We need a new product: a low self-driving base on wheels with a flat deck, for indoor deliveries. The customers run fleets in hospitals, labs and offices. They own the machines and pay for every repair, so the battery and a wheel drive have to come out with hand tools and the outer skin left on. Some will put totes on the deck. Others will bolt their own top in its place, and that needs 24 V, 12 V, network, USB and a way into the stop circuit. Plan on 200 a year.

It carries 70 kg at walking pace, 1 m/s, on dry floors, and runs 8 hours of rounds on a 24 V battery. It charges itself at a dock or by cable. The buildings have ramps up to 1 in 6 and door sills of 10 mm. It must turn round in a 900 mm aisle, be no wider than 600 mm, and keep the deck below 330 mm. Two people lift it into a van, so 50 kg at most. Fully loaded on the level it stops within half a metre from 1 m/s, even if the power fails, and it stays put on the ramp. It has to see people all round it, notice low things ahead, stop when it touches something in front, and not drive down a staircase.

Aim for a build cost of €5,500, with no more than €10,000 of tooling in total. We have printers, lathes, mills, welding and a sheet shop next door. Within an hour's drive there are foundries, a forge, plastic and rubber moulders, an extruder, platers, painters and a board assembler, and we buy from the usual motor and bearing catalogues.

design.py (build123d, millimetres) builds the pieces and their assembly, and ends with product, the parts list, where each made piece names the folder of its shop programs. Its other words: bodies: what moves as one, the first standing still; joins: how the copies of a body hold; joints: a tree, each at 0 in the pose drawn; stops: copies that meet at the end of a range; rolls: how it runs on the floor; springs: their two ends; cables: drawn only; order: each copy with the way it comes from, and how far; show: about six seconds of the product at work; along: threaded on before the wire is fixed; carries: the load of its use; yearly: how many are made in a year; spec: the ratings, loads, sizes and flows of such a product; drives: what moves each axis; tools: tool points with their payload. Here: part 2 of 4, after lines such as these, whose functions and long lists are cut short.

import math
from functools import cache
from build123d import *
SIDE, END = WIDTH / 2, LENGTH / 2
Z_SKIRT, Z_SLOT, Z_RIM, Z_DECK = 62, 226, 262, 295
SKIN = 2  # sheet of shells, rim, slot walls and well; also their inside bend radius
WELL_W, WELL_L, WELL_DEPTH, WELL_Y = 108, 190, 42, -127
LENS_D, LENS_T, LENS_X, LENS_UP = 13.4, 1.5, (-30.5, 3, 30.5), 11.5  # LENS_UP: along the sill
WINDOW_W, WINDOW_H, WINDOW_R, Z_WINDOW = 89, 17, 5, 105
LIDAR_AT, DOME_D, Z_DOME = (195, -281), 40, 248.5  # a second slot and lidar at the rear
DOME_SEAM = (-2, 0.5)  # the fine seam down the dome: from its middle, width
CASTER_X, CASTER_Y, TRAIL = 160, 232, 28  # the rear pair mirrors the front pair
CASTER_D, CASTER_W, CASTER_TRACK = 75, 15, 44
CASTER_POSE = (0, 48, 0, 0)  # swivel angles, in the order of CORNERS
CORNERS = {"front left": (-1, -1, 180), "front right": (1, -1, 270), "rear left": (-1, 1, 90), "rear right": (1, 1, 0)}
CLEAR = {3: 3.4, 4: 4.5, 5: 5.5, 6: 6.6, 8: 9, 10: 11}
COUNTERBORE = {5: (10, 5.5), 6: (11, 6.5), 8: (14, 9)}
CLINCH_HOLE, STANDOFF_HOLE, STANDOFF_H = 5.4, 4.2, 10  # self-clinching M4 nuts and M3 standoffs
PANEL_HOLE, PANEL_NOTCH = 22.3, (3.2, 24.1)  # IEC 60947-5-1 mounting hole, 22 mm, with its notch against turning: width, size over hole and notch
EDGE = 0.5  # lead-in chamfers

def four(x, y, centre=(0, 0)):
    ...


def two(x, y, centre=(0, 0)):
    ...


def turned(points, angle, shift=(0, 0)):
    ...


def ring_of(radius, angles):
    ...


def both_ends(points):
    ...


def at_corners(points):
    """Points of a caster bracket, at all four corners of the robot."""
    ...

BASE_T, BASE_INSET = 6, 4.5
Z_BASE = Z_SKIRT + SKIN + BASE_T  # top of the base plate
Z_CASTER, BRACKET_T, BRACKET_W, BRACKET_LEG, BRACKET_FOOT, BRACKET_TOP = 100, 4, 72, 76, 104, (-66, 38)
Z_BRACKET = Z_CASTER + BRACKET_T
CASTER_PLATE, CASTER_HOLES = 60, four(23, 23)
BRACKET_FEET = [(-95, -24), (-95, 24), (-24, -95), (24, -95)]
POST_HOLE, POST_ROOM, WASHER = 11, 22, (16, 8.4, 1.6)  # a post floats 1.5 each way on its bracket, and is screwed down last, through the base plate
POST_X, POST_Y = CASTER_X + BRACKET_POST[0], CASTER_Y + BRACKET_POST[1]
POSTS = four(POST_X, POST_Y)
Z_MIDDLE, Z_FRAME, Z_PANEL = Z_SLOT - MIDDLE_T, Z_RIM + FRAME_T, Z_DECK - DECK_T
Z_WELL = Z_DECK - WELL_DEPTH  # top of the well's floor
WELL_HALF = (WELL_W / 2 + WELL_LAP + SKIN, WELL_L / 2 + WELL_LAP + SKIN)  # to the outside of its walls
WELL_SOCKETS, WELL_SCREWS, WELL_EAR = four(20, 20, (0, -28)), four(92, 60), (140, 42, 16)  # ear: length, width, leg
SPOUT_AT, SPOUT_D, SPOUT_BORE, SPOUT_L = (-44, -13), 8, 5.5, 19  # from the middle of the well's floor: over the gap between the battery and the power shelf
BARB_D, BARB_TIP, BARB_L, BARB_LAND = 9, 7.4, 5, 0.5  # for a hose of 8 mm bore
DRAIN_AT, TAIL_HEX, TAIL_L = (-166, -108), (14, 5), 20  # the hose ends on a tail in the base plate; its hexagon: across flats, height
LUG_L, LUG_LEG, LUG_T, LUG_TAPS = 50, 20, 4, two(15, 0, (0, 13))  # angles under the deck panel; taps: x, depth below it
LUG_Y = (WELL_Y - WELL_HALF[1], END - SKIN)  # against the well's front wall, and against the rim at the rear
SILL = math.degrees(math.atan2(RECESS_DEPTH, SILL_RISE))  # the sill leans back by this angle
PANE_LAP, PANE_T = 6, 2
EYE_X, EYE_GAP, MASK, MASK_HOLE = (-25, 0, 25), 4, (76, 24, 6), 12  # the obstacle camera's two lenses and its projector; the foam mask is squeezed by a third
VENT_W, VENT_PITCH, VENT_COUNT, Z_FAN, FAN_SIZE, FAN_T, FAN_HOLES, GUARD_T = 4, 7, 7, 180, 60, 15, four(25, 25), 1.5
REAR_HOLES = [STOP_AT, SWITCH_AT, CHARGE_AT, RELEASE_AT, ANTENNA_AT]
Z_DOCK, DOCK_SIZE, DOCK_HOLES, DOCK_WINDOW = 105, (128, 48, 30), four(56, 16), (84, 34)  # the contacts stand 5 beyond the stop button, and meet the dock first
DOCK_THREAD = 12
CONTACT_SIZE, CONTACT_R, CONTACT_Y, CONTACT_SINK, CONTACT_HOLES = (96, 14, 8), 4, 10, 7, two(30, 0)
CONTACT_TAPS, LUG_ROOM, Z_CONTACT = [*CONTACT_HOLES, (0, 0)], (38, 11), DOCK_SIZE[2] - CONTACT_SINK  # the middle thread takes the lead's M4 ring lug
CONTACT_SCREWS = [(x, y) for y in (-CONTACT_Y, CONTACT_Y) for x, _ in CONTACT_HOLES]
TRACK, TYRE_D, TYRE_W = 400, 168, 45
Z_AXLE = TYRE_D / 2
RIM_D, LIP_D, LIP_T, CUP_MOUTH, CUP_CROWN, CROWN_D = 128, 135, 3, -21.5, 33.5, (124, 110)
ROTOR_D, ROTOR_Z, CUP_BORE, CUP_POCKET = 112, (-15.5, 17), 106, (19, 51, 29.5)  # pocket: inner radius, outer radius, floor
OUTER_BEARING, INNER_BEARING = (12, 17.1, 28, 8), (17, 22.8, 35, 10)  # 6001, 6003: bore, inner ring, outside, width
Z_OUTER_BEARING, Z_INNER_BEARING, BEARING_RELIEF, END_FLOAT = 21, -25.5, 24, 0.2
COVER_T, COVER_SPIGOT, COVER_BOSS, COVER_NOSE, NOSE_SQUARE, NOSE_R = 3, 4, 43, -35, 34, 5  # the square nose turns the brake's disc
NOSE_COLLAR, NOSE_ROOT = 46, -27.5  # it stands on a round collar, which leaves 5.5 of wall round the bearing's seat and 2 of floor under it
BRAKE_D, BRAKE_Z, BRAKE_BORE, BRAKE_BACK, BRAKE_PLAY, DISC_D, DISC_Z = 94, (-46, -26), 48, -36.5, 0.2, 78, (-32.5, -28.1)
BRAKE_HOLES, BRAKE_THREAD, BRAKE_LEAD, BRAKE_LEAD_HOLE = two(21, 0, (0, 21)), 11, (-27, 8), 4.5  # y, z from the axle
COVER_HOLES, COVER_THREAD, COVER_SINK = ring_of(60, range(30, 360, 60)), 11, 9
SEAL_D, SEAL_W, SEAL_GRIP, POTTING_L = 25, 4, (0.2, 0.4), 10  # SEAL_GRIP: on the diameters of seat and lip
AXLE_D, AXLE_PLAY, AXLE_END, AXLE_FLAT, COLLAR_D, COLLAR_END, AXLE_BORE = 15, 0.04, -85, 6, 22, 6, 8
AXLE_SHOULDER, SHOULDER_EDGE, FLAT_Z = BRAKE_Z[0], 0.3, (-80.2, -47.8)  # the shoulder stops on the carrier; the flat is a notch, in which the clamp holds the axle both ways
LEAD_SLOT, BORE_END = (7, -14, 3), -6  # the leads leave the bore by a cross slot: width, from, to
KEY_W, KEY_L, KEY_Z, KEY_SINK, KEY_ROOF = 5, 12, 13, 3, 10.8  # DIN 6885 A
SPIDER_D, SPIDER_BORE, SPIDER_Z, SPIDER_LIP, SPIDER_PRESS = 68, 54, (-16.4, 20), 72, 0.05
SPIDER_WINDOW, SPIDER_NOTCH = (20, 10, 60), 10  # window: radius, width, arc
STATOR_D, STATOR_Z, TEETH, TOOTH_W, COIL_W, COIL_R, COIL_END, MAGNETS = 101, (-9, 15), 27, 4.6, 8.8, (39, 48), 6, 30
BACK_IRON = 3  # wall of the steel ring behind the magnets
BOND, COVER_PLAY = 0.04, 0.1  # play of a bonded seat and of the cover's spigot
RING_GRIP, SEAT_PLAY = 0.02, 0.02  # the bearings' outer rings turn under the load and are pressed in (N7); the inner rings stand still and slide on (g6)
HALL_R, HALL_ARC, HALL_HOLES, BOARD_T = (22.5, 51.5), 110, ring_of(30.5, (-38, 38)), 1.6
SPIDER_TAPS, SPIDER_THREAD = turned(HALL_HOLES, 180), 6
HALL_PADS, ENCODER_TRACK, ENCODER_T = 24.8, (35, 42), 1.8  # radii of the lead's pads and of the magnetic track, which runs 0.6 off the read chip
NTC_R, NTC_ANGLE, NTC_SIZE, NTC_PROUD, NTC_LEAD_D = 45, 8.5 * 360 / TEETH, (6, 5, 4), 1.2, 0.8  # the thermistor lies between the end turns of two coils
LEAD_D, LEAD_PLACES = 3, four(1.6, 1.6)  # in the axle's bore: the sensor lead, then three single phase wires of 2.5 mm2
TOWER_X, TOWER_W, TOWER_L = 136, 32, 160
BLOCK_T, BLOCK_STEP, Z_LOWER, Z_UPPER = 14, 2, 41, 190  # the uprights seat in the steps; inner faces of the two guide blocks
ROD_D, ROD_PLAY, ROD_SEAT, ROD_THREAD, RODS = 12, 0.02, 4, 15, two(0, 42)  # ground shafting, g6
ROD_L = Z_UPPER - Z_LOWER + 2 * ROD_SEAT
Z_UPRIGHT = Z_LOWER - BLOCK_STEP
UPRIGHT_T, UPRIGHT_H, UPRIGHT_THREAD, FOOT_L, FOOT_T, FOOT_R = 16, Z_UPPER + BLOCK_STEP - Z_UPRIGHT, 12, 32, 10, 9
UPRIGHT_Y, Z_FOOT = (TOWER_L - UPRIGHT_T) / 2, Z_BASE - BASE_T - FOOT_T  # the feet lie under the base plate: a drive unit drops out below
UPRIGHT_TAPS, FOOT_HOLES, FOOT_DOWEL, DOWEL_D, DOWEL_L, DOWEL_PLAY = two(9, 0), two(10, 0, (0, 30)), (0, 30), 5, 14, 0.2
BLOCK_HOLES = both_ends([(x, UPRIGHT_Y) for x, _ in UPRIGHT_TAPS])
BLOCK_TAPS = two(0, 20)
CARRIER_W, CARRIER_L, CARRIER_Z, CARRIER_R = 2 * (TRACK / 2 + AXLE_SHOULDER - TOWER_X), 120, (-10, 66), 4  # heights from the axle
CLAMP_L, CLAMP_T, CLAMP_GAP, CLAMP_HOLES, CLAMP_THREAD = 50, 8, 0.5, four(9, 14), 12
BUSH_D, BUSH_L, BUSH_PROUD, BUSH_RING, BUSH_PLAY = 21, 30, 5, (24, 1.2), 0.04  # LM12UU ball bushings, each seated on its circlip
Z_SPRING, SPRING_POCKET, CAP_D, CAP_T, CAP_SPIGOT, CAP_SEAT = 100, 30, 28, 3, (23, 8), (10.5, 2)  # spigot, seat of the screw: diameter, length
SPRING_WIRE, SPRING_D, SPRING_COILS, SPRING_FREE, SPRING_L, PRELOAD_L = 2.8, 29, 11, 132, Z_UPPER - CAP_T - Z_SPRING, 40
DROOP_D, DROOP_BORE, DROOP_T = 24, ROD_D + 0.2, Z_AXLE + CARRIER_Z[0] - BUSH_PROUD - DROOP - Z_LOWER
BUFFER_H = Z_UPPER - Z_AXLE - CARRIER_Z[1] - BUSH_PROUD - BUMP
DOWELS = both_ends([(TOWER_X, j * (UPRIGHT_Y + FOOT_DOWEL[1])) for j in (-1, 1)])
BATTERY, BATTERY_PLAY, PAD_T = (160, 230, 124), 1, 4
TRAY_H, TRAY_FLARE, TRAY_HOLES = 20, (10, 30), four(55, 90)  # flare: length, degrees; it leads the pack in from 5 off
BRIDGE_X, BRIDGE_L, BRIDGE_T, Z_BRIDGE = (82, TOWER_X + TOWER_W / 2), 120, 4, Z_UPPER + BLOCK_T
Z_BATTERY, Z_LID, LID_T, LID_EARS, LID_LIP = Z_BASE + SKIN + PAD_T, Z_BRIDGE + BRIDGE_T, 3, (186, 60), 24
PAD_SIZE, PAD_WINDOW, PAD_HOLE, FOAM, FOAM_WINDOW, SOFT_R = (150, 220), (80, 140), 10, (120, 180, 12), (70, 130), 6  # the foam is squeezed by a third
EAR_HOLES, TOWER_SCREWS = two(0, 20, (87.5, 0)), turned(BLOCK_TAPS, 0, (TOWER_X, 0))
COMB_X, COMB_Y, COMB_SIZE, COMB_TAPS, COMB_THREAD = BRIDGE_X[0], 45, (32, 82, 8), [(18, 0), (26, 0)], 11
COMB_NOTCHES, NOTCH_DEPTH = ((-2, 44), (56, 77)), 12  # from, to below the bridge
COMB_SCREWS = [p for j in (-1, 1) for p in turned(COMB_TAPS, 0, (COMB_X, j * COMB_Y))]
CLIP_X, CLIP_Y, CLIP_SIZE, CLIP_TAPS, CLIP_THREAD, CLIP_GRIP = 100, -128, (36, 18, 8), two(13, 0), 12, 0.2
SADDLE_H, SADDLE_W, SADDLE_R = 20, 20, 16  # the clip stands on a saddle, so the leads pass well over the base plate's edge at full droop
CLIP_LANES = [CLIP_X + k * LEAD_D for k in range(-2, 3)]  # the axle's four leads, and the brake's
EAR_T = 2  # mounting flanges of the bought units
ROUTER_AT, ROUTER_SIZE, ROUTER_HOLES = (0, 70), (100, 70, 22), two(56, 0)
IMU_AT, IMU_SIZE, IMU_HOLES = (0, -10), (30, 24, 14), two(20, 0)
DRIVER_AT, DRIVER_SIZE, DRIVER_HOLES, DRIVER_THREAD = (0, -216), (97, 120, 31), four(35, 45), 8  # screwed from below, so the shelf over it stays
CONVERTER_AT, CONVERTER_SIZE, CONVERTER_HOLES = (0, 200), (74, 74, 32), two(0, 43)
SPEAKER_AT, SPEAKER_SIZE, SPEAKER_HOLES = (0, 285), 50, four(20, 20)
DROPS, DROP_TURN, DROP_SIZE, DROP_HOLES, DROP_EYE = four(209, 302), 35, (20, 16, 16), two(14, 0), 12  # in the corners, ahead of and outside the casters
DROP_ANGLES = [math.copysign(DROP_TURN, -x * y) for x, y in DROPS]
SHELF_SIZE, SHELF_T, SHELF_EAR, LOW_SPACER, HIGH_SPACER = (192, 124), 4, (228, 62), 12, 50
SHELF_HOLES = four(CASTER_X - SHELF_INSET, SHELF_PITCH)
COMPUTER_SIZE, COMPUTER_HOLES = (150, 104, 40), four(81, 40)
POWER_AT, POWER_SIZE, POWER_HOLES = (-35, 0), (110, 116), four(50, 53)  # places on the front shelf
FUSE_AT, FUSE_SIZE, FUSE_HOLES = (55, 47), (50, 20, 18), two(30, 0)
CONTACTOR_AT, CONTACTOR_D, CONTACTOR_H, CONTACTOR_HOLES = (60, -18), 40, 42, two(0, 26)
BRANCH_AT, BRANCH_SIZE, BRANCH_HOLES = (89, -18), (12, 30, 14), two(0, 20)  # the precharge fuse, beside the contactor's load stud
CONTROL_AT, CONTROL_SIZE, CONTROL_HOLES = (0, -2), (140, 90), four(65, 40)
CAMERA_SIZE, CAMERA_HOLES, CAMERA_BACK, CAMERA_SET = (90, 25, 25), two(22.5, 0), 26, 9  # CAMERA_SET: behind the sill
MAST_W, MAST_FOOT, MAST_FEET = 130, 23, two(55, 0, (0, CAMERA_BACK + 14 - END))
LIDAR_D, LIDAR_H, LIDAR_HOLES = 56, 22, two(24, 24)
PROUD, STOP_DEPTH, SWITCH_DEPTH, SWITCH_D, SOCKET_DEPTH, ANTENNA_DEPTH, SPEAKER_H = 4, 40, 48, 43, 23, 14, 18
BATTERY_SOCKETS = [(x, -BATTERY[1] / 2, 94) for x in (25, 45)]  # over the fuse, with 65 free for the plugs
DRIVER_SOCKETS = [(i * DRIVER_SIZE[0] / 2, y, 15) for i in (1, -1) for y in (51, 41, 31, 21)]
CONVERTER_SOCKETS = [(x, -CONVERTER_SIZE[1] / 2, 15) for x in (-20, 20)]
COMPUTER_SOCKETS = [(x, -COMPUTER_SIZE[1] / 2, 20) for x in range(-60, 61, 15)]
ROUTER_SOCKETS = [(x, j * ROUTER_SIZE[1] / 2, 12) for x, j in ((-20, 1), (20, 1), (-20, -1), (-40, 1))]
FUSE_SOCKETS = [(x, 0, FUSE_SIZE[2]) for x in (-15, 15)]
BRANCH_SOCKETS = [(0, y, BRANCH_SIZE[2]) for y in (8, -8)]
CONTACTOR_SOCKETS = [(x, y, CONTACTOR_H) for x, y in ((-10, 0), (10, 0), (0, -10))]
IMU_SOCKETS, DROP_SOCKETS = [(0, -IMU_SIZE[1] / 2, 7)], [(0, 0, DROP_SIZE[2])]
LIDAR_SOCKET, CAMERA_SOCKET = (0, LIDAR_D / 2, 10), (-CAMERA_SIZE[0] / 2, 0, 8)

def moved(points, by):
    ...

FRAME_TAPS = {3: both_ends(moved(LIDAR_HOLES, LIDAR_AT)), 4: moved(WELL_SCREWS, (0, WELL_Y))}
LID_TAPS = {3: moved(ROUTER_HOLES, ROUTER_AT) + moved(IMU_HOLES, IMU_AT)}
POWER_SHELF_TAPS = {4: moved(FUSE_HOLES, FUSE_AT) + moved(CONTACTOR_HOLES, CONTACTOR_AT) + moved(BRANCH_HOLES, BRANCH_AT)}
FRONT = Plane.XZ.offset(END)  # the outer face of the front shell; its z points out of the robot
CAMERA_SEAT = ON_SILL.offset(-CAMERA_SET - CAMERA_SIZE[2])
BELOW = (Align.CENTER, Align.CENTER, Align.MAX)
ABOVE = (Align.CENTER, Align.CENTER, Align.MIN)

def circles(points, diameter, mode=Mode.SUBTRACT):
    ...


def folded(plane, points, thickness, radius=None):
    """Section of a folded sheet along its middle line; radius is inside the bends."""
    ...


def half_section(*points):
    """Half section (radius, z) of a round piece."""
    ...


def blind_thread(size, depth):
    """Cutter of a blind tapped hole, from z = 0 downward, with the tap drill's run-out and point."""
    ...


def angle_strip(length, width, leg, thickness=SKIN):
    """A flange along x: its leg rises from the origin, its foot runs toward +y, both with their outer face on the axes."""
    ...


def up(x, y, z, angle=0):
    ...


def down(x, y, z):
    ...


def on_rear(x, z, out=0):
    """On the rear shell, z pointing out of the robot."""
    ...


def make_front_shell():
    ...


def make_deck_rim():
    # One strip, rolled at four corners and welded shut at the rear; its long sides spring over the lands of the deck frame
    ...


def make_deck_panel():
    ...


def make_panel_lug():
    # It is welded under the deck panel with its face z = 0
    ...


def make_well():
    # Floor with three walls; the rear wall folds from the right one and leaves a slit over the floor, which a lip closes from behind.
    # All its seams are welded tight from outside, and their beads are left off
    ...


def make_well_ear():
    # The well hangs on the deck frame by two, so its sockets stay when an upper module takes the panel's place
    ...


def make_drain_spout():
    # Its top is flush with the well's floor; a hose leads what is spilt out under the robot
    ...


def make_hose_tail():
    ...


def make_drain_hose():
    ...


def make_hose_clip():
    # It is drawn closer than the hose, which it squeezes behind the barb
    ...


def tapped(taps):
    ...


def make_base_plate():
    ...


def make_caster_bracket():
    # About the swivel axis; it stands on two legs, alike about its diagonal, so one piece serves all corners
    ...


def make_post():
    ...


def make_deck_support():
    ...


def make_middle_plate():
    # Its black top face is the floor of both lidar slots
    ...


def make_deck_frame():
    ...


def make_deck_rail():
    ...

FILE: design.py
def make_hub_cover():
    out, spigot, seat = CUP_MOUTH - COVER_T, (ROTOR_D - COVER_PLAY) / 2, (INNER_BEARING[2] - RING_GRIP) / 2
    top, boss = CUP_MOUTH + COVER_SPIGOT, Z_INNER_BEARING + INNER_BEARING[3]
    with BuildPart() as cover:
        with BuildSketch(Plane.XY.offset(NOSE_ROOT)):
            RectangleRounded(NOSE_SQUARE, NOSE_SQUARE, NOSE_R)
        extrude(amount=COVER_NOSE - NOSE_ROOT)
        chamfer(cover.edges().group_by(Axis.Z)[0], EDGE)
        revolve(half_section(
            (0, NOSE_ROOT), (NOSE_COLLAR / 2, NOSE_ROOT), (NOSE_COLLAR / 2, out), (LIP_D / 2, out), (LIP_D / 2, CUP_MOUTH),
            (spigot, CUP_MOUTH), (spigot, top - EDGE), (spigot - EDGE, top), (CUP_BORE / 2, top), (CUP_BORE / 2, CUP_MOUTH),
            (COVER_BOSS / 2, CUP_MOUTH), (COVER_BOSS / 2, boss), (0, boss)), Axis.Z)
        for place, size, depth in ((up(0, 0, boss), seat, INNER_BEARING[3]), (down(0, 0, COVER_NOSE), SEAL_D / 2, None)):
            with Locations(place):
                CounterSinkHole(size, size + EDGE, depth, 90)
        with Locations(*[down(x, y, out) for x, y in COVER_HOLES]):
            CounterSinkHole(CLEAR[4] / 2, COVER_SINK / 2, COVER_T, 90)
    return cover.part


def make_hub_axle():
    shank, seat, collar, nose = (AXLE_D - AXLE_PLAY) / 2, (INNER_BEARING[0] - SEAT_PLAY) / 2, COLLAR_D / 2, (OUTER_BEARING[0] - SEAT_PLAY) / 2
    shoulder, tip, fit = Z_INNER_BEARING + INNER_BEARING[3], Z_OUTER_BEARING + OUTER_BEARING[3], (INNER_BEARING[0] + SPIDER_PRESS) / 2
    step, point = Z_OUTER_BEARING - END_FLOAT, AXLE_BORE / 2 / math.tan(math.radians(70))
    with BuildPart() as axle:
        revolve(half_section(
            (AXLE_BORE / 2, AXLE_END), (shank - 1, AXLE_END), (shank, AXLE_END + 1), (shank, AXLE_SHOULDER),
            (seat - SHOULDER_EDGE, AXLE_SHOULDER), (seat, AXLE_SHOULDER + SHOULDER_EDGE),
            (seat, shoulder), (collar, shoulder), (collar, COLLAR_END), (fit, COLLAR_END), (fit, step - EDGE), (fit - EDGE, step),
            (nose, step), (nose, tip - EDGE), (nose - EDGE, tip), (0, tip), (0, BORE_END + point), (AXLE_BORE / 2, BORE_END)), Axis.Z)
        with Locations((AXLE_FLAT, 0, FLAT_Z[0])):
            Box(AXLE_D, AXLE_D, FLAT_Z[1] - FLAT_Z[0], align=(Align.MIN, Align.CENTER, Align.MIN), mode=Mode.SUBTRACT)
        with BuildSketch(Plane.YZ):
            with Locations((0, sum(LEAD_SLOT[1:]) / 2)):
                SlotOverall(LEAD_SLOT[2] - LEAD_SLOT[1], LEAD_SLOT[0], rotation=90)
        extrude(amount=COLLAR_D, both=True, mode=Mode.SUBTRACT)
        with BuildSketch(Plane.YZ.offset(INNER_BEARING[0] / 2 - KEY_SINK)):
            with Locations((0, KEY_Z)):
                SlotOverall(KEY_L, KEY_W, rotation=90)
        extrude(amount=KEY_W, mode=Mode.SUBTRACT)
    return axle.part


def make_stator_carrier():
    seat, hole, (low, high) = (SPIDER_D - BOND) / 2, INNER_BEARING[0] / 2, SPIDER_Z
    radius, width, arc = SPIDER_WINDOW
    with BuildPart() as spider:
        revolve(half_section(
            (SPIDER_BORE / 2, low), (seat - EDGE, low), (seat, low + EDGE), (seat, STATOR_Z[1]), (SPIDER_LIP / 2, STATOR_Z[1]), (SPIDER_LIP / 2, high),
            (hole, high), (hole, COLLAR_END + EDGE), (hole + EDGE, COLLAR_END), (SPIDER_BORE / 2, COLLAR_END)), Axis.Z)
        with BuildSketch(Plane.XY.offset(COLLAR_END)):
            for angle in (60, 180, 300):
                SlotArc(Edge.make_circle(radius, start_angle=angle - arc / 2, end_angle=angle + arc / 2), width)
            Rectangle(KEY_ROOF, KEY_W, align=(Align.MIN, Align.CENTER))
        extrude(amount=high - COLLAR_END, mode=Mode.SUBTRACT)
        with Locations((SPIDER_D / 2, 0, low)):  # lets the phase leads in
            Box(SPIDER_D / 2, SPIDER_NOTCH, STATOR_Z[0] - low, align=ABOVE, mode=Mode.SUBTRACT)
        with Locations(*[down(x, y, low) for x, y in SPIDER_TAPS]):
            add(blind_thread(3, SPIDER_THREAD), mode=Mode.SUBTRACT)
    return spider.part


def make_stator_core():
    with BuildPart() as core:
        with BuildSketch(Plane.XY.offset(STATOR_Z[0])):
            Circle(STATOR_D / 2)
            Circle(COIL_R[1] + 0.5, mode=Mode.SUBTRACT)
            with PolarLocations(STATOR_D / 2, TEETH, start_angle=180 / TEETH):
                Rectangle(6, 2, mode=Mode.SUBTRACT)
            Circle(COIL_R[0] - 1)
            with PolarLocations(sum(COIL_R) / 2, TEETH):
                Rectangle(COIL_R[1] - COIL_R[0] + 3, TOOTH_W)
            Circle(SPIDER_D / 2, mode=Mode.SUBTRACT)
        extrude(amount=STATOR_Z[1] - STATOR_Z[0])
        with Locations((0, 0, STATOR_Z[1])):
            CounterSinkHole(SPIDER_D / 2 - 1, SPIDER_D / 2 + EDGE, 1, 90)
    return core.part


@cache
def make_stator_winding():
    stack, low = STATOR_Z[1] - STATOR_Z[0], STATOR_Z[0] - COIL_END
    with BuildPart(mode=Mode.PRIVATE) as coil:
        with BuildSketch(Plane.YZ.offset(COIL_R[0])):
            with Locations((0, sum(STATOR_Z) / 2)):
                RectangleRounded(COIL_W, stack + 2 * COIL_END, 3)
                Rectangle(TOOTH_W, stack, mode=Mode.SUBTRACT)
        extrude(amount=COIL_R[1] - COIL_R[0])
    with BuildPart() as winding:
        with BuildSketch(Plane.XY.offset(low + 1)):
            Circle(COIL_R[0] + 1)
            Circle(COIL_R[0] - 3, mode=Mode.SUBTRACT)
            with Locations((30, 0)):
                Rectangle(18, 7)
        extrude(amount=4)
        with PolarLocations(0, TEETH):
            add(coil.part)
        with Locations((23, 0, low + 1)):  # plug of the three phases
            Box(6, 8, 16, align=ABOVE)
    return winding.part


def make_thermistor():
    # The bead with the epoxy that bonds it to both coils
    with BuildPart() as sensor:
        with Locations(up(0, 0, STATOR_Z[0] - COIL_END - NTC_PROUD, NTC_ANGLE) * Location((NTC_R, 0, 0))):
            Box(*NTC_SIZE, align=ABOVE)
        add(make_stator_winding(), mode=Mode.SUBTRACT)
    return sensor.part


def make_magnet_ring():
    with BuildPart() as rotor:
        with BuildSketch(Plane.XY.offset(ROTOR_Z[0])):
            Circle(ROTOR_D / 2 - BACK_IRON + 0.2)
            Circle(STATOR_D / 2 + 0.5, mode=Mode.SUBTRACT)
            with PolarLocations(STATOR_D / 2, MAGNETS):
                Rectangle(8, 1, mode=Mode.SUBTRACT)
        extrude(amount=ROTOR_Z[1] - ROTOR_Z[0])
        with Locations((0, 0, ROTOR_Z[0])):
            add(seated_ring((ROTOR_D - BOND) / 2, ROTOR_D / 2 - BACK_IRON, ROTOR_Z[1] - ROTOR_Z[0]))
    return rotor.part


def sleeve(outside, bore, low, high):
    with BuildPart(mode=Mode.PRIVATE) as ring:
        revolve(half_section((bore / 2, low), (outside / 2, low), (outside / 2, high), (bore / 2, high)), Axis.Z)
    return ring.part


def make_tyre():
    half, seat, lip = TYRE_W / 2, (RIM_D + BOND) / 2, LIP_D / 2 + 0.2
    with BuildPart() as tyre:
        with BuildSketch(Plane.XZ) as section:
            Polygon((seat, CUP_MOUTH), (lip, CUP_MOUTH), (lip, -half), (Z_AXLE, -half), (Z_AXLE, half), (lip, half), (lip, half - LIP_T), (seat, half - LIP_T), align=None)
            fillet(section.vertices().group_by(Axis.X)[-1], 14)
            with Locations(*[(Z_AXLE, z) for z in (-5, 5)]):
                Rectangle(4, 2, mode=Mode.SUBTRACT)
        revolve(axis=Axis.Z)
        with PolarLocations(Z_AXLE, 36), Locations((0, 0, -15), (0, 0, 15)):
            Box(8, 2, 12, mode=Mode.SUBTRACT)
    return tyre.part


def seated_ring(seat, other, width):
    """A ring between two radii, with its edges broken at the seat."""
    edge = seat + math.copysign(0.3, other - seat)
    with BuildPart() as ring:
        revolve(half_section((other, 0), (edge, 0), (seat, 0.3), (seat, width - 0.3), (edge, width), (other, width)), Axis.Z)
    return ring.part


def make_inner_ring(bearing):
    return seated_ring(bearing[0] / 2, bearing[1] / 2, bearing[3])


def make_outer_ring(bearing):
    return seated_ring(bearing[2] / 2, bearing[1] / 2 + 0.2, bearing[3])


def make_shaft_seal():
    case, lip = (SEAL_D + SEAL_GRIP[0]) / 2, (INNER_BEARING[0] - SEAL_GRIP[1]) / 2
    with BuildPart() as seal:
        revolve(half_section((lip + 1, 0), (case, 0), (case, SEAL_W), (case - 1, SEAL_W), (case - 1, 1.2), (lip + 2, 1.2), (lip + 1.2, 3.2), (lip, 3), (lip, 2.4)), Axis.Z)
    return seal.part


def make_potting():
    # It shuts the axle's bore round the leads, and takes their pull
    with BuildPart() as plug:
        with BuildSketch():
            Circle((AXLE_BORE - BOND) / 2)
            circles(LEAD_PLACES, LEAD_D)
        extrude(amount=POTTING_L)
    return plug.part


def make_encoder_ring():
    bore, (inner, outer) = (COVER_BOSS + 0.1) / 2, ENCODER_TRACK
    with BuildPart() as ring:
        revolve(half_section((bore, 0), (outer, 0), (outer, ENCODER_T), (inner, ENCODER_T), (inner, 0.5), (bore, 0.5)), Axis.Z)
    return ring.part


def make_key():
    with BuildPart() as key:
        with BuildSketch(Plane.YZ):
            SlotOverall(KEY_L, KEY_W, rotation=90)
        extrude(amount=KEY_W)
    return key.part


def on_hub(points):
    """Points (y, z) from the axle, in the coordinates of the hub."""
    return [(-z, y) for y, z in points]


def make_brake_body():
    # Magnet, springs, armature and pressure plate in one shell, piloted on the axle; without current the springs clamp the disc
    (back, front), r, bore, pilot = BRAKE_Z, BRAKE_D / 2, BRAKE_BORE / 2, (INNER_BEARING[0] + BRAKE_PLAY) / 2
    low, high, room = DISC_Z[0] - BRAKE_PLAY / 2, DISC_Z[1] + BRAKE_PLAY / 2, DISC_D / 2 + 1
    with BuildPart() as body:
        revolve(half_section((pilot, back), (r - 1, back), (r, back + 1), (r, front), (bore, front), (bore, high), (room, high), (room, low), (bore, low),
                             (bore, BRAKE_BACK), (pilot + EDGE, BRAKE_BACK), (pilot, BRAKE_BACK - EDGE)), Axis.Z)
        with Locations(*[(x, y, back) for x, y in on_hub(BRAKE_HOLES)]):
            Cylinder(5 / 2, BRAKE_THREAD, align=ABOVE, mode=Mode.SUBTRACT)
    return body.part


def make_brake_disc():
    with BuildPart() as disc:
        with BuildSketch(Plane.XY.offset(DISC_Z[0])):
            Circle(DISC_D / 2)
            RectangleRounded(NOSE_SQUARE + BRAKE_PLAY, NOSE_SQUARE + BRAKE_PLAY, NOSE_R, mode=Mode.SUBTRACT)
        extrude(amount=DISC_Z[1] - DISC_Z[0])
    return disc.part


def make_hall_board():
    with BuildPart() as board:
        with BuildSketch():
            Circle(HALL_R[1])
            Circle(HALL_R[0], mode=Mode.SUBTRACT)
            Polygon((0, 0), *ring_of(3 * HALL_R[1], (-HALL_ARC / 2, 0, HALL_ARC / 2)), align=None, mode=Mode.INTERSECT)
            circles(HALL_HOLES, 3.2)
        extrude(amount=BOARD_T)
    return board.part


# ---------------------------------------------------------------- suspension
def make_wheel_carrier():
    low, high = CARRIER_Z
    with BuildPart() as carrier:
        with BuildSketch(Plane.YZ):
            with Locations((0, (low + high) / 2)):
                RectangleRounded(CARRIER_L, high - low, CARRIER_R)
            with Locations((0, CLAMP_GAP - AXLE_FLAT)):
                Rectangle(CLAMP_L + 2, high, align=(Align.CENTER, Align.MAX), mode=Mode.SUBTRACT)
            circles(BRAKE_HOLES, CLEAR[5])
            circles([BRAKE_LEAD], BRAKE_LEAD_HOLE)
        extrude(amount=CARRIER_W / 2, both=True)
        with Locations(Plane.YZ.offset(CARRIER_W / 2)):
            CounterSinkHole(AXLE_D / 2, AXLE_D / 2 + SHOULDER_EDGE, counter_sink_angle=90)
        with Locations(*[place for x, y in RODS for place in (up(x, y, high), down(x, y, low))]):
            CounterSinkHole(BUSH_D / 2, BUSH_D / 2 + EDGE, (high - low) / 2, 90)
        with Locations((0, 0, high)):
            CounterSinkHole(SPRING_POCKET / 2, SPRING_POCKET / 2 + EDGE, Z_AXLE + high - Z_SPRING, 90)
        with Locations(*[down(x, y, CLAMP_GAP - AXLE_FLAT) for x, y in CLAMP_HOLES]):
            add(blind_thread(5, CLAMP_THREAD), mode=Mode.SUBTRACT)
    return carrier.part


def make_axle_clamp():
    with BuildPart() as clamp:
        with BuildSketch():
            RectangleRounded(TOWER_W, CLAMP_L, 3)
            circles(CLAMP_HOLES, CLEAR[5])
        extrude(amount=CLAMP_T)
    return clamp.part


def make_guide_block():
    # Its inner face is z = 0; the lower block is the upper one turned over
    with BuildPart() as block:
        with BuildSketch():
            RectangleRounded(TOWER_W, TOWER_L, 2)
            circles([(0, 0)], 10)
            circles(BLOCK_TAPS, 4)
        extrude(amount=BLOCK_T)
        with Locations(*two(0, TOWER_L / 2)):
            Box(TOWER_W, 2 * UPRIGHT_T, BLOCK_STEP, align=ABOVE, mode=Mode.SUBTRACT)
        for size, points in ((5, BLOCK_HOLES), (6, RODS)):
            with Locations(*[up(x, y, BLOCK_T) for x, y in points]):
                CounterBoreHole(CLEAR[size] / 2, COUNTERBORE[size][0] / 2, COUNTERBORE[size][1])
        with Locations(*[down(x, y, 0) for x, y in RODS]):
            CounterSinkHole(ROD_D / 2, ROD_D / 2 + EDGE, ROD_SEAT, 90)
    return block.part


def upright_outline():
    """Corners (y, z, radius) of an upright, from its lower end."""
    y, foot = UPRIGHT_T / 2, Z_FOOT - Z_UPRIGHT
    return [(-y, 0, 0), (-y, UPRIGHT_H, 0), (y, UPRIGHT_H, 0), (y, foot + FOOT_T, FOOT_R), (y + FOOT_L, foot + FOOT_T, 0), (y + FOOT_L, foot, 2), (y, foot, FOOT_R), (y, 0, 0)]


def make_upright():
    corners = upright_outline()
    with BuildPart() as upright:
        with BuildSketch(Plane.YZ) as side:
            Polygon(*[c[:2] for c in corners[::-1]], align=None)
            for y, z, radius in corners:
                if radius:
                    fillet(side.vertices().sort_by_distance((y, z))[0], radius)
        extrude(amount=TOWER_W / 2, both=True)
        with Locations(*[place for x, y in UPRIGHT_TAPS for place in (up(x, y, UPRIGHT_H), down(x, y, 0))]):
            add(blind_thread(5, UPRIGHT_THREAD), mode=Mode.SUBTRACT)
        with Locations(*FOOT_HOLES):
            Hole(CLEAR[5] / 2)
        with Locations((*FOOT_DOWEL, Z_FOOT + FOOT_T - Z_UPRIGHT)):
            CounterSinkHole((DOWEL_D + DOWEL_PLAY) / 2, (DOWEL_D + DOWEL_PLAY) / 2 + EDGE, FOOT_T, 90)
    return upright.part


def make_guide_rod():
    r = (ROD_D - ROD_PLAY) / 2
    with BuildPart() as rod:
        revolve(half_section((0, 0), (r - EDGE, 0), (r, EDGE), (r, ROD_L - EDGE), (r - EDGE, ROD_L), (0, ROD_L)), Axis.Z)
        with Locations(up(0, 0, ROD_L), down(0, 0, 0)):
            add(blind_thread(6, ROD_THREAD), mode=Mode.SUBTRACT)
    return rod.part


def make_guide_bush():
    # Its circlip lies on z = 0; the balls that run on the rod and the seals at both ends are left out
    bore, r, ring, low = (ROD_D + BUSH_PLAY) / 2, (BUSH_D - BOND) / 2, BUSH_RING[0] / 2, BUSH_PROUD - BUSH_L
    with BuildPart() as bush:
        revolve(half_section((bore, low), (r - EDGE, low), (r, low + EDGE), (r, 0), (ring, 0), (ring, BUSH_RING[1]), (r, BUSH_RING[1]), (r, BUSH_PROUD), (bore, BUSH_PROUD)), Axis.Z)
    return bush.part


def make_spring():
    return sleeve(SPRING_D, SPRING_D - 2 * SPRING_WIRE, 0, SPRING_L)


def make_spring_cap():
    # Its top is z = 0; the preload screw bears in its seat
    r, (spigot, length), (seat, depth) = CAP_D / 2, CAP_SPIGOT, CAP_SEAT
    with BuildPart() as cap:
        revolve(half_section((0, -CAP_T - length), (spigot / 2 - 1, -CAP_T - length), (spigot / 2, 1 - CAP_T - length), (spigot / 2, -CAP_T),
                             (r, -CAP_T), (r, 0), (seat / 2, 0), (seat / 2, -depth), (0, -depth)), Axis.Z)
    return cap.part


def make_droop_washer():
    return sleeve(DROOP_D, DROOP_BORE, 0, DROOP_T)


def make_bump_buffer():
    with BuildPart() as buffer:
        add(sleeve(DROOP_D, DROOP_BORE, 0, BUFFER_H))
        fillet(buffer.edges().group_by(Axis.Z)[-1].sort_by(SortBy.RADIUS)[-1], 3)
    return buffer.part


# ---------------------------------------------------------------- caster, about its swivel axis on the floor
def make_caster_plate():
    with BuildPart() as plate:
        with BuildSketch(Plane.XY.offset(Z_CASTER)):
            RectangleRounded(CASTER_PLATE, CASTER_PLATE, 6)
            circles(CASTER_HOLES, 6)
        extrude(amount=-6)
        revolve(half_section((0, 68), (6, 68), (6, 86), (25, 86), (25, Z_CASTER - 6), (0, Z_CASTER - 6)), Axis.Z)
    return plate.part


def make_caster_fork():
    axle, body = CASTER_D / 2, CASTER_TRACK - CASTER_W - 2
    with BuildPart() as fork:
        with BuildSketch(Plane.YZ):
            with BuildLine():
                hood = CenterArc((-TRAIL, axle), 28, 150, 180)
                Polyline(hood @ 0, (-20, 79), (16, 79), (16, 62), hood @ 1)
            make_face()
        extrude(amount=body / 2, both=True)
        fillet([e for e in fork.edges() if abs(abs(e.center().X) - body / 2) < 0.01 and e.geom_type == GeomType.CIRCLE], 1.5)
        add(sleeve(46, 12.1, 78, 86))
        with Locations(Location((0, -TRAIL, axle), (0, 90, 0))):
            Cylinder(5, CASTER_TRACK + 6)
            Cylinder(8, CASTER_TRACK - CASTER_W - 0.4)
        with Locations((0, 0, 67.5)):
            Cylinder(6.05, 20, align=ABOVE, mode=Mode.SUBTRACT)
    return fork.part


def make_caster_wheel():
    # A round-shouldered tread; the outer side is a sunk cap
    r, half = CASTER_D / 2, CASTER_W / 2
    with BuildPart() as wheel:
        with BuildSketch(Plane.XZ) as section:
            Polygon((5.05, -half), (r, -half), (r, half), (r - 6, half), (r - 7, half - 1.5), (0, half - 1.5), (0, 3.3), (5.05, 3.3), align=None)
            fillet(section.vertices().group_by(Axis.X)[-1], 5)
        revolve(axis=Axis.Z)
    return wheel.part


# ---------------------------------------------------------------- battery box, shelves, camera bracket
def make_battery_tray():
    x, y, bend, half = BATTERY[0] / 2 + BATTERY_PLAY + SKIN, BATTERY[1] / 2 + BATTERY_PLAY + SKIN, 2 * SKIN, SKIN / 2
    wall = [*turned([(0, TRAY_FLARE[0])], TRAY_FLARE[1], (half, TRAY_H)), (half, TRAY_H), (half, half), (bend + 1, half)]
    with BuildPart() as tray:
        with BuildSketch():
            Rectangle(2 * (x - bend), 2 * (y - bend))
            circles(TRAY_HOLES, CLEAR[4])
        extrude(amount=SKIN)
        for reach, places in ((x, [up(0, -y, 0), up(0, y, 0, 180)]), (y, [up(-x, 0, 0, -90), up(x, 0, 0, 90)])):
            side = extrude(folded(Plane.YZ, wall, SKIN), reach - bend - 3, both=True, mode=Mode.PRIVATE)
            with Locations(*places):
                add(side)
    return tray.part


def make_battery_pad():
    with BuildPart() as pad:
        with BuildSketch():
            RectangleRounded(*PAD_SIZE, SOFT_R)
            RectangleRounded(*PAD_WINDOW, SOFT_R, mode=Mode.SUBTRACT)
            circles(TRAY_HOLES, PAD_HOLE)
        extrude(amount=PAD_T)
    return pad.part


def make_battery_foam():
    with BuildPart() as foam:
        with BuildSketch():
            RectangleRounded(*FOAM[:2], SOFT_R)
            RectangleRounded(*FOAM_WINDOW, SOFT_R, mode=Mode.SUBTRACT)
        extrude(amount=FOAM[2])
    return foam.part


def make_battery_cover():
    # It holds the pack down; its ears tie the two tower bridges together
    y, bend = BATTERY[1] / 2 + BATTERY_PLAY + LID_T, 2 * LID_T
    with BuildPart() as cover:
        with BuildSketch() as top:
            Rectangle(BATTERY[0], 2 * (y - bend))
            RectangleRounded(*LID_EARS, 4)
            fillet([top.vertices().sort_by_distance(p)[0] for p in four(BATTERY[0] / 2, LID_EARS[1] / 2)], 4)
            circles(both_ends(EAR_HOLES), CLEAR[4])
            tapped(LID_TAPS)
        extrude(amount=LID_T)
        with Locations(down(0, y, LID_T), down(0, -y, LID_T) * Rotation(0, 0, 180)):
            add(angle_strip(BATTERY[0], bend + 1, LID_LIP, LID_T))
    return cover.part


def make_tower_bridge():
    # It reaches from a suspension frame to the battery cover, and carries two combs
    with BuildPart() as bridge:
        with BuildSketch():
            with Locations((sum(BRIDGE_X) / 2, 0)):
                RectangleRounded(BRIDGE_X[1] - BRIDGE_X[0], BRIDGE_L, 6)
            circles(TOWER_SCREWS + COMB_SCREWS, CLEAR[4])
            circles([(TOWER_X, 0)], CLEAR[10])
            circles(EAR_HOLES, 4)
        extrude(amount=BRIDGE_T)
    return bridge.part


def make_lead_clip():
    # It stands on its saddle, z = 0, and pinches the leads of one motor and its brake, side by side
    width, height, thickness = CLIP_SIZE
    with BuildPart() as clip:
        with BuildSketch(Plane.XZ):
            with Locations((0, height / 2)):
                RectangleRounded(width, height, 1)
            RectangleRounded(len(CLIP_LANES) * LEAD_D + 0.4, 2 * (LEAD_D - CLIP_GRIP), 1, mode=Mode.SUBTRACT)
        extrude(amount=thickness / 2, both=True)
        with Locations(*[down(x, y, 0) for x, y in CLIP_TAPS]):
            add(blind_thread(4, CLIP_THREAD), mode=Mode.SUBTRACT)
    return clip.part


def make_lead_saddle():
    # It stands on the base plate, z = 0; its round nose faces the wheel, so the moving leads meet no edge
    width, _, thickness = CLIP_SIZE
    with BuildPart() as saddle:
        with BuildSketch(Plane.YZ) as nose:
            Rectangle(thickness / 2 + SADDLE_R, SADDLE_H, align=Align.MIN)
            fillet(nose.vertices().sort_by_distance((SADDLE_R, SADDLE_H))[0], SADDLE_R)
        extrude(amount=SADDLE_W / 2, both=True)
        Box(width, thickness, SADDLE_H, align=ABOVE)
        with Locations(*CLIP_TAPS):
            Hole(CLEAR[4] / 2)
    return saddle.part

def make_cable_comb():
    # It hangs under a tower bridge, z = 0, and keeps the harness against the pack's side
    width, height, thickness = COMB_SIZE
    with BuildPart() as comb:
        with BuildSketch(Plane.XZ):
            with Locations((width / 2, -height / 2)):
                RectangleRounded(width, height, 1)
            for start, end in COMB_NOTCHES:
                with Locations((0, -(start + end) / 2)):
                    RectangleRounded(2 * NOTCH_DEPTH, end - start, 2, mode=Mode.SUBTRACT)
        extrude(amount=thickness / 2, both=True)
        with Locations(*COMB_TAPS):
            add(blind_thread(4, COMB_THREAD), mode=Mode.SUBTRACT)
    return comb.part


def shelf(taps, standoffs=()):
    with BuildPart() as plate:
        with BuildSketch():
            RectangleRounded(*SHELF_SIZE, 6)
            RectangleRounded(*SHELF_EAR, 6)
            circles(SHELF_HOLES, CLEAR[4])
            tapped(taps)
            if standoffs:
                circles(standoffs, STANDOFF_HOLE)
        extrude(amount=SHELF_T)
    return plate.part


def make_power_shelf():
    return shelf(POWER_SHELF_TAPS, moved(POWER_HOLES, POWER_AT))


def make_computer_shelf():
    return shelf({4: COMPUTER_HOLES})


def make_controller_shelf():
    return shelf({}, moved(CONTROL_HOLES, CONTROL_AT))


def make_camera_bracket():
    # Upright behind the lower camera, then leaning back like the sill behind the upper one
    half, wall = SKIN / 2, CAMERA_BACK + SKIN / 2 - END
    seat = CAMERA_SEAT.offset(-half)
    knee = seat.origin.Z - (seat.origin.Y - wall) / math.tan(math.radians(SILL))
    tip = seat.from_local_coords((0, 12))
    line = [(wall + MAST_FOOT - half, Z_BASE + half), (wall, Z_BASE + half), (wall, knee), (tip.Y, tip.Z)]
    with BuildPart() as bracket:
        extrude(folded(Plane.YZ, line, SKIN), MAST_W / 2, both=True)
        with BuildSketch(FRONT):  # narrower above its foot, so that a driver reaches the foot screws
            with Locations(*[(i * MAST_W / 2, Z_BASE + 16) for i in (-1, 1)]):
                RectangleRounded(MAST_W - CAMERA_SIZE[0] + 10, Z_SLOT, 4, align=(Align.CENTER, Align.MIN))
        extrude(amount=-END, mode=Mode.SUBTRACT)
        for plane, points, size in ((Plane.XY.offset(Z_BASE + SKIN), MAST_FEET, 4), (FRONT.offset(-CAMERA_BACK), moved(CAMERA_HOLES, (0, Z_WINDOW)), 3), (CAMERA_SEAT, CAMERA_HOLES, 3)):
            with BuildSketch(plane):
                circles(points, CLEAR[size], Mode.ADD)
            extrude(amount=-SKIN, mode=Mode.SUBTRACT)
    return bracket.part


def make_dock_block():
    with BuildPart() as block:
        with BuildSketch():
            RectangleRounded(*DOCK_SIZE[:2], 6)
            circles(CONTACT_SCREWS, CLEAR[4])
            with Locations(*two(0, CONTACT_Y)):
                RectangleRounded(*LUG_ROOM, CONTACT_R, mode=Mode.SUBTRACT)
        extrude(amount=DOCK_SIZE[2])
        with BuildSketch(Plane.XY.offset(DOCK_SIZE[2])):
            with Locations(*two(0, CONTACT_Y)):
                RectangleRounded(CONTACT_SIZE[0] + 0.2, CONTACT_SIZE[1] + 0.2, CONTACT_R)
        extrude(amount=-CONTACT_SINK, mode=Mode.SUBTRACT)
        with Locations(*[down(x, y, 0) for x, y in DOCK_HOLES]):
            add(blind_thread(4, DOCK_THREAD), mode=Mode.SUBTRACT)
    return block.part


def make_charge_contact():
    with BuildPart() as contact:
        with BuildSketch():
            RectangleRounded(*CONTACT_SIZE[:2], CONTACT_R)
            circles(CONTACT_TAPS, 4)
        extrude(amount=CONTACT_SIZE[2])
    return contact.part


def bare_board(size, holes):
    with BuildPart() as board:
        with BuildSketch():
            RectangleRounded(*size, 3)
            circles(holes, 3.2)
        extrude(amount=BOARD_T)
    return board.part


def make_power_board():
    return bare_board(POWER_SIZE, POWER_HOLES)


def make_controller_board():
    return bare_board(CONTROL_SIZE, CONTROL_HOLES)


# ---------------------------------------------------------------- bought units
def unit(size, holes, screw, sockets, socket_size, fins=0):
    """A boxed unit on a mounting flange, with its sockets."""
    reach = [max(size[k] / 2, max(abs(p[k]) for p in holes) + screw + 1) for k in (0, 1)]
    with BuildPart() as box:
        with BuildSketch():
            RectangleRounded(2 * reach[0], 2 * reach[1], 2)
            circles(holes, CLEAR[screw])
        extrude(amount=EAR_T)
        with BuildSketch():
            RectangleRounded(*size[:2], 2)
        extrude(amount=size[2])
        if fins:
            with Locations((0, 0, size[2])), GridLocations(size[0] / (fins + 1), 1, fins, 1):
                Box(size[0] / (fins + 1) - 2.5, size[1], 6, align=BELOW, mode=Mode.SUBTRACT)
        with Locations(*sockets):
            Box(*socket_size)
    return box.part


def make_driver():
    with BuildPart() as driver:
        add(unit(DRIVER_SIZE, DRIVER_HOLES, 4, DRIVER_SOCKETS, (8, 8, 12), fins=11))
        with Locations(*DRIVER_HOLES):
            Cylinder(4 / 2, DRIVER_THREAD, align=ABOVE, mode=Mode.SUBTRACT)
    return driver.part


def make_converter():
    return unit(CONVERTER_SIZE, CONVERTER_HOLES, 4, CONVERTER_SOCKETS, (12, 8, 10), fins=9)


def make_computer():
    return unit(COMPUTER_SIZE, COMPUTER_HOLES, 4, COMPUTER_SOCKETS, (11, 8, 9), fins=15)


def make_router():
    return unit(ROUTER_SIZE, ROUTER_HOLES, 3, ROUTER_SOCKETS, (14, 8, 12))


def make_inertial_unit():
    return unit(IMU_SIZE, IMU_HOLES, 3, IMU_SOCKETS, (10, 8, 6))


def make_drop_sensor():
    with BuildPart() as sensor:
        add(unit(DROP_SIZE, DROP_HOLES, 3, DROP_SOCKETS, (8, 6, 8)))
        Cylinder(DROP_EYE / 2 - 1, 4, align=BELOW)
    return sensor.part


def make_main_fuse():
    return unit(FUSE_SIZE, FUSE_HOLES, 4, FUSE_SOCKETS, (10, 10, 8))


def make_precharge_fuse():
    return unit(BRANCH_SIZE, BRANCH_HOLES, 4, BRANCH_SOCKETS, (8, 8, 8))


def make_contactor():
    with BuildPart() as contactor:
        with BuildSketch():
            SlotOverall(2 * CONTACTOR_HOLES[1][1] + 14, 20, rotation=90)
            circles(CONTACTOR_HOLES, CLEAR[4])
        extrude(amount=EAR_T)
        Cylinder(CONTACTOR_D / 2, CONTACTOR_H, align=ABOVE)
        with Locations(*CONTACTOR_SOCKETS):
            Cylinder(4, 2 * PROUD)
    return contactor.part


def make_speaker():
    with BuildPart() as speaker:
        with BuildSketch():
            RectangleRounded(SPEAKER_SIZE, SPEAKER_SIZE, 4)
            circles(SPEAKER_HOLES, CLEAR[3])
        extrude(amount=EAR_T)
        revolve(half_section((0, 0), (23, 0), (23, 3), (13, 10), (13, SPEAKER_H), (0, SPEAKER_H)), Axis.Z)
        revolve(half_section((0, 0), (21, 0), (8, 7), (0, 5)), Axis.Z, mode=Mode.SUBTRACT)
    return speaker.part


def make_battery():
    with BuildPart() as pack:
        with BuildSketch():
            RectangleRounded(*BATTERY[:2], 6)
        extrude(amount=BATTERY[2])
        with Locations(*BATTERY_SOCKETS):  # keyed 50 A poles
            Box(16, 2 * PROUD, 16)
        with Locations((0, 0, BATTERY[2])):  # carrying strap, laid flat
            Box(25, 110, 3, align=ABOVE)
    return pack.part


def make_lidar():
    # It hangs from the deck frame, z = 0, with its dome down in the slot
    drop = Z_FRAME - Z_DOME
    with BuildPart() as lidar:
        with BuildSketch():
            SlotOverall(2 * math.hypot(*LIDAR_HOLES[0]) + 10, 14, rotation=45)
            circles(LIDAR_HOLES, CLEAR[3])
        extrude(amount=EAR_T)
        Cylinder(LIDAR_D / 2, LIDAR_H, align=ABOVE)
        with BuildSketch(Plane.XZ):
            with BuildLine():
                Polyline((0, -drop - DOME_D / 2), (0, 0), (DOME_D / 2, 0), (DOME_D / 2, -drop))
                RadiusArc((DOME_D / 2, -drop), (0, -drop - DOME_D / 2), DOME_D / 2)
            make_face()
        revolve(axis=Axis.Z)
        with BuildSketch(Plane.YZ.offset(DOME_SEAM[0])):
            with Locations((0, -drop)):
                Rectangle(2 * DOME_D, 2 * drop)
                Rectangle(2 * DOME_D, DOME_D, align=(Align.CENTER, Align.MAX))
                Circle(DOME_D / 2 - DOME_SEAM[1], mode=Mode.SUBTRACT)
                Rectangle(DOME_D - 2 * DOME_SEAM[1], drop, align=(Align.CENTER, Align.MIN), mode=Mode.SUBTRACT)
        extrude(amount=DOME_SEAM[1], mode=Mode.SUBTRACT)
        with Locations(LIDAR_SOCKET):
            Box(12, 2 * PROUD, 8)
    return lidar.part


def camera(depth, lenses):
    """Its back is z = 0."""
    with BuildPart() as body:
        with BuildSketch():
            RectangleRounded(*CAMERA_SIZE[:2], 6)
        extrude(amount=depth)
        with Locations(*[(x, 0, depth) for x in lenses]):
            Cylinder(5, 3, align=ABOVE)
        with Locations(CAMERA_SOCKET):
            Box(2 * PROUD, 10, 6)
        with Locations(*CAMERA_HOLES):
            Cylinder(3 / 2, 6, align=ABOVE, mode=Mode.SUBTRACT)
    return body.part


def make_depth_camera():
    return camera(CAMERA_SIZE[2], LENS_X)


def make_obstacle_camera():
    return camera(CAMERA_BACK - SKIN - PANE_T - EYE_GAP, EYE_X)


def make_fan():
    with BuildPart() as fan:
        with BuildSketch():
            RectangleRounded(FAN_SIZE, FAN_SIZE, 4)
            Circle(FAN_SIZE / 2 - 1.5, mode=Mode.SUBTRACT)
            circles(FAN_HOLES, CLEAR[4])
            Circle(13)
        extrude(amount=FAN_T)
        with Locations((0, 0, FAN_T - 1)):
            Box(FAN_SIZE - 2, 3, 2)
            Box(3, FAN_SIZE - 2, 2)
        with PolarLocations(19.5, 7), Locations((0, 0, 6)):
            Box(15, 12, 1, rotation=(40, 0, 0))
    return fan.part


def make_fan_guard():
    with BuildPart() as guard:
        with BuildSketch():
            for radius in range(FAN_SIZE // 2 - 2, 5, -6):
                Circle(radius)
                Circle(radius - GUARD_T, mode=Mode.SUBTRACT)
            for angle in (45, 135):
                Rectangle(2 * math.hypot(*FAN_HOLES[0]), GUARD_T, rotation=angle)
            circles(FAN_HOLES, 8, Mode.ADD)
            circles(FAN_HOLES, CLEAR[4])
        extrude(amount=GUARD_T)
    return guard.part


def panel_key():
    """The nose that stands in the notch of a 22 mm hole, under the panel's face."""
    Box(PANEL_NOTCH[0] - 0.2, PANEL_NOTCH[1] - PANEL_HOLE / 2 - 0.2, SKIN, align=(Align.CENTER, Align.MIN, Align.MAX))


def panel_part(head, length):
    """A 22 mm panel part with its panel face at z = 0; head is its half section above the panel."""
    with BuildPart() as part:
        revolve(half_section((0, -length), (10, -length), (10, -12), (11, -12), (11, 0), *head), Axis.Z)
        panel_key()
    return part.part


def make_stop_button():
    return panel_part([(15, 0), (15, 7), (9, 7), (9, 14), (20, 14), (20, 19), (16, 24), (8, 26), (0, 26)], STOP_DEPTH)


def make_release_button():
    return panel_part([(14.5, 0), (14.5, 10), (12, 10), (12, 8), (0, 8)], STOP_DEPTH)


def make_antenna():
    return panel_part([(23, 0), (23, 10), (19, 15), (0, 15)], ANTENNA_DEPTH)


def make_main_switch():
    # Its body lies behind the shell; bush and knob come through the 22 mm hole, and the nut is outside
    with BuildPart() as switch:
        revolve(half_section((0, -SWITCH_DEPTH), (SWITCH_D / 2, -SWITCH_DEPTH), (SWITCH_D / 2, -SKIN), (11, -SKIN), (11, 6), (10, 6), (10, 9), (0, 9)), Axis.Z)
        with Locations((0, 0, 9)):
            Box(6, 19, 9, align=ABOVE)
        panel_key()
    return switch.part


def make_socket(mouth):
    with BuildPart() as socket:
        add(panel_part([(13.5, 0), (13.5, 2), (12.5, 3), (0, 3)], SOCKET_DEPTH))
        with Locations((0, 0, 3)):
            Box(*mouth, 10, align=BELOW, mode=Mode.SUBTRACT)
    return socket.part


# ---------------------------------------------------------------- standard parts
def hexagon(across_flats, z, height, mode=Mode.ADD):
    with BuildSketch(Plane.XY.offset(z)) as section:
        RegularPolygon(across_flats / 2, 6, major_radius=False)
    extrude(section.sketch, height, mode=mode)


def make_screw(standard, size, length):
    r, tip = size / 2, min(0.12 * size, 0.6)
    if standard == "ISO4762":
        head, top, key = {3: 5.5, 4: 7, 5: 8.5, 6: 10, 8: 13}[size] / 2, size, {3: 2.5, 4: 3, 5: 4, 6: 5, 8: 6}[size]
        outline = [(r, 0), (head, 0), (head, 0.9 * size), (head - 0.1 * size, size), (0, size)]
    elif standard == "ISO7380":
        head, top, key = 0.95 * size, 0.55 * size, {3: 2, 4: 2.5}[size]
        outline = [(r, 0), (head, 0), (head, 0.15 * top), (0.9 * head, 0.4 * top), (0.45 * head, top), (0, top)]
    else:
        head, top, key = 1.12 * size, 0, 2.5
        outline = [(r, r - head), (head, 0), (0, 0)]
    with BuildPart() as screw:
        revolve(half_section((0, -length), (r - tip, -length), (r, tip - length), *outline), Axis.Z)
        hexagon(key, top, -0.4 * size, Mode.SUBTRACT)
    return screw.part


def make_preload_screw():
    with BuildPart() as screw:
        revolve(half_section((0, -PRELOAD_L), (4.4, -PRELOAD_L), (5, 0.6 - PRELOAD_L), (5, 0), (0, 0)), Axis.Z)
        hexagon(16, 0, 6.4)
    return screw.part


def make_nut(size, across_flats, height):
    with BuildPart() as nut:
        hexagon(across_flats, 0, height)
        Hole(size / 2)
    return nut.part


def make_lock_nut():
    with BuildPart() as nut:
        add(make_nut(4, 7, 3.2))
        add(sleeve(6.6, 4, 3.2, 5))
    return nut.part


def make_spacer(height):
    # M4, male below and female above
    with BuildPart() as spacer:
        hexagon(7, 0, height)
        Cylinder(2, 8, align=BELOW)
        with Locations((0, 0, height)):
            Cylinder(2, 9, align=BELOW, mode=Mode.SUBTRACT)
    return spacer.part


def make_clinch_nut():
    with BuildPart() as nut:
        revolve(half_section((2, -0.9), (CLINCH_HOLE / 2, -0.9), (CLINCH_HOLE / 2, 0), (3.95, 0), (3.95, 2), (2, 2)), Axis.Z)
    return nut.part


def make_standoff():
    return sleeve(STANDOFF_HOLE, 3, 0, STANDOFF_H)


def make_dowel():
    r = DOWEL_D / 2
    with BuildPart() as dowel:
        revolve(half_section((0, 0), (r - EDGE, 0), (r, EDGE), (r, DOWEL_L - EDGE), (r - EDGE, DOWEL_L), (0, DOWEL_L)), Axis.Z)
    return dowel.part


# ---------------------------------------------------------------- places
SCREWS = {  # all that go into metal are set with medium thread locker
    "Caster screw": ("ISO4762", 6, 10), "Bracket screw": ("ISO4762", 5, 10), "Post screw": ("ISO4762", 8, 20), "Deck bolt": ("ISO4762", 8, 65),
    "Hub screw": ("ISO10642", 4, 12), "Hall screw": ("ISO7380", 3, 6), "Clamp screw": ("ISO4762", 5, 16), "Upright screw": ("ISO4762", 5, 16),
    "Rod screw": ("ISO4762", 6, 16), "Foot screw": ("ISO4762", 5, 16), "Shell screw": ("ISO7380", 4, 8), "Bridge screw": ("ISO7380", 4, 12),
    "Wall screw": ("ISO7380", 4, 6), "Well screw": ("ISO7380", 4, 8), "Base screw": ("ISO7380", 4, 8), "Cover screw": ("ISO7380", 4, 8),
    "Shelf screw": ("ISO7380", 4, 10), "Unit screw": ("ISO7380", 4, 6), "Sensor screw": ("ISO7380", 3, 8), "Small screw": ("ISO7380", 3, 5),
    "Board screw": ("ISO7380", 3, 6), "Camera screw": ("ISO7380", 3, 6), "Fan screw": ("ISO7380", 4, 25), "Dock screw": ("ISO7380", 4, 12),
    "Lug screw": ("ISO7380", 4, 6), "Clip screw": ("ISO7380", 4, 35), "Contact screw": ("ISO7380", 4, 30), "Driver screw": ("ISO7380", 4, 12),
    "Panel screw": ("ISO7380", 4, 8), "Bumper screw": ("ISO7380", 3, 5), "Brake screw": ("ISO4762", 5, 45),
}
SIDES = {"right": 0, "left": 180}
HALVES = [up(0, 0, 0, a) for a in SIDES.values()]
HUBS = [half * Location(Plane((TRACK / 2, 0, Z_AXLE), x_dir=(0, 0, -1), z_dir=(1, 0, 0))) for half in HALVES]
TOWERS = [half * up(TOWER_X, 0, 0) for half in HALVES]
SWIVELS = [up(i * CASTER_X, j * CASTER_Y, 0, pose) for (i, j, _), pose in zip(CORNERS.values(), CASTER_POSE)]
CASTER_WHEELS = [swivel * Location((i * CASTER_TRACK / 2, -TRAIL, CASTER_D / 2), (0, i * 90, 0)) for swivel in SWIVELS for i in (-1, 1)]
FRONT_SHELF, REAR_SHELF = (0, -CASTER_Y), (0, CASTER_Y)
POWER_PLACE, FUSE_PLACE, CONTACTOR_PLACE, BRANCH_PLACE = moved([POWER_AT, FUSE_AT, CONTACTOR_AT, BRANCH_AT], FRONT_SHELF)
CONTROL_PLACE = moved([CONTROL_AT], REAR_SHELF)[0]
OBSTACLE_SEAT = Location(FRONT.offset(-CAMERA_BACK)) * up(0, Z_WINDOW, 0)
DOCK = on_rear(0, Z_DOCK)
STOP, SWITCH, CHARGE, RELEASE, ANTENNA = [on_rear(*at) for at in REAR_HOLES]
DROP_PLACES = [up(x, y, Z_BASE, angle) for (x, y), angle in zip(DROPS, DROP_ANGLES)]
*DECK_SOCKETS, SPOUT = [up(x, WELL_Y + y, Z_WELL) for x, y in (*WELL_SOCKETS, SPOUT_AT)]
TAIL = up(*DRAIN_AT, Z_BASE)


def ups(points, z):
    return [up(x, y, z) for x, y in points]


def downs(points, z):
    return [down(x, y, z) for x, y in points]


def within(outer, inner):
    return [a * b for a in outer for b in inner]


def copies(shape, places):
    return [place * shape for place in places]


def screws(name, places):
    return copies(make_screw(*SCREWS[name]), places)


if __name__ == "__main__":
    assembly = Compound(children=[
        up(0, 0, Z_BASE - BASE_T) * make_base_plate(),  # Base plate-1
        *copies(make_dowel(), ups(DOWELS, Z_BASE - DOWEL_L)),  # Dowel
        *copies(make_caster_bracket(), [up(i * CASTER_X, j * CASTER_Y, Z_BASE, a) for i, j, a in CORNERS.values()]),  # Caster bracket
        *screws("Bracket screw", ups(at_corners(BRACKET_FEET), Z_BASE + BRACKET_T)),  # Bracket screw
        *copies(make_caster_plate(), ups(four(CASTER_X, CASTER_Y), 0)),  # Caster plate
        *copies(make_caster_fork(), SWIVELS),  # Caster fork
        *copies(make_caster_wheel(), CASTER_WHEELS),  # Caster wheel
        *screws("Caster screw", ups(at_corners(CASTER_HOLES), Z_BRACKET)),  # Caster screw
        *copies(make_post(), ups(POSTS, Z_BRACKET)),  # Post
        *copies(sleeve(*WASHER[:2], 0, WASHER[2]), downs(POSTS, Z_CASTER)),  # Post washer
        *screws("Post screw", downs(POSTS, Z_CASTER - WASHER[2])),  # Post screw
        up(0, 0, Z_MIDDLE) * make_middle_plate(),  # Middle plate-1
        *copies(make_deck_support(), ups(POSTS, Z_SLOT)),  # Deck support
        up(0, 0, Z_RIM) * make_deck_frame(),  # Deck frame-1
        up(0, 0, Z_RIM) * make_deck_rim(),  # Deck rim-1
        *copies(make_deck_rail(), ups(two(POST_X, 0), Z_FRAME)),  # Deck rail
        *screws("Deck bolt", ups(POSTS, Z_PANEL - COUNTERBORE[8][1])),  # Deck bolt
        up(0, 0, Z_PANEL) * make_deck_panel(),  # Deck panel-1
        *copies(make_panel_lug(), [down(0, y, Z_PANEL) for y in LUG_Y]),  # Panel lug
        *screws("Panel screw", [on_rear(x, Z_PANEL - depth, out) for out in (LUG_Y[0] + SKIN - END, 0) for x, depth in LUG_TAPS]),  # Panel screw
        up(0, WELL_Y, Z_WELL - SKIN) * make_well(),  # Well-1
        *copies(make_well_ear(), [up(i * WELL_HALF[0], WELL_Y, Z_FRAME, -i * 90) for i in (-1, 1)]),  # Well ear
        SPOUT * make_drain_spout(),  # Drain spout-1
        TAIL * make_hose_tail(),  # Hose tail-1
        HALVES[0] * make_drain_hose(),  # Drain hose-1
        *copies(make_hose_clip(), [SPOUT * up(0, 0, BARB_L + 1 - SPOUT_L), TAIL * down(0, 0, TAIL_L - BARB_L - 1)]),  # Hose clip
        *screws("Well screw", ups(FRAME_TAPS[4], Z_FRAME + SKIN)),  # Well screw
        DECK_SOCKETS[0] * make_socket((8, 8)),  # 12 V socket-1
        DECK_SOCKETS[1] * make_socket((11, 6)),  # 24 V socket-1
        DECK_SOCKETS[2] * make_socket((12, 11)),  # LAN socket-1
        DECK_SOCKETS[3] * make_socket((12.5, 5)),  # USB socket-1

        HALVES[0] * make_front_shell(),  # Front shell-1
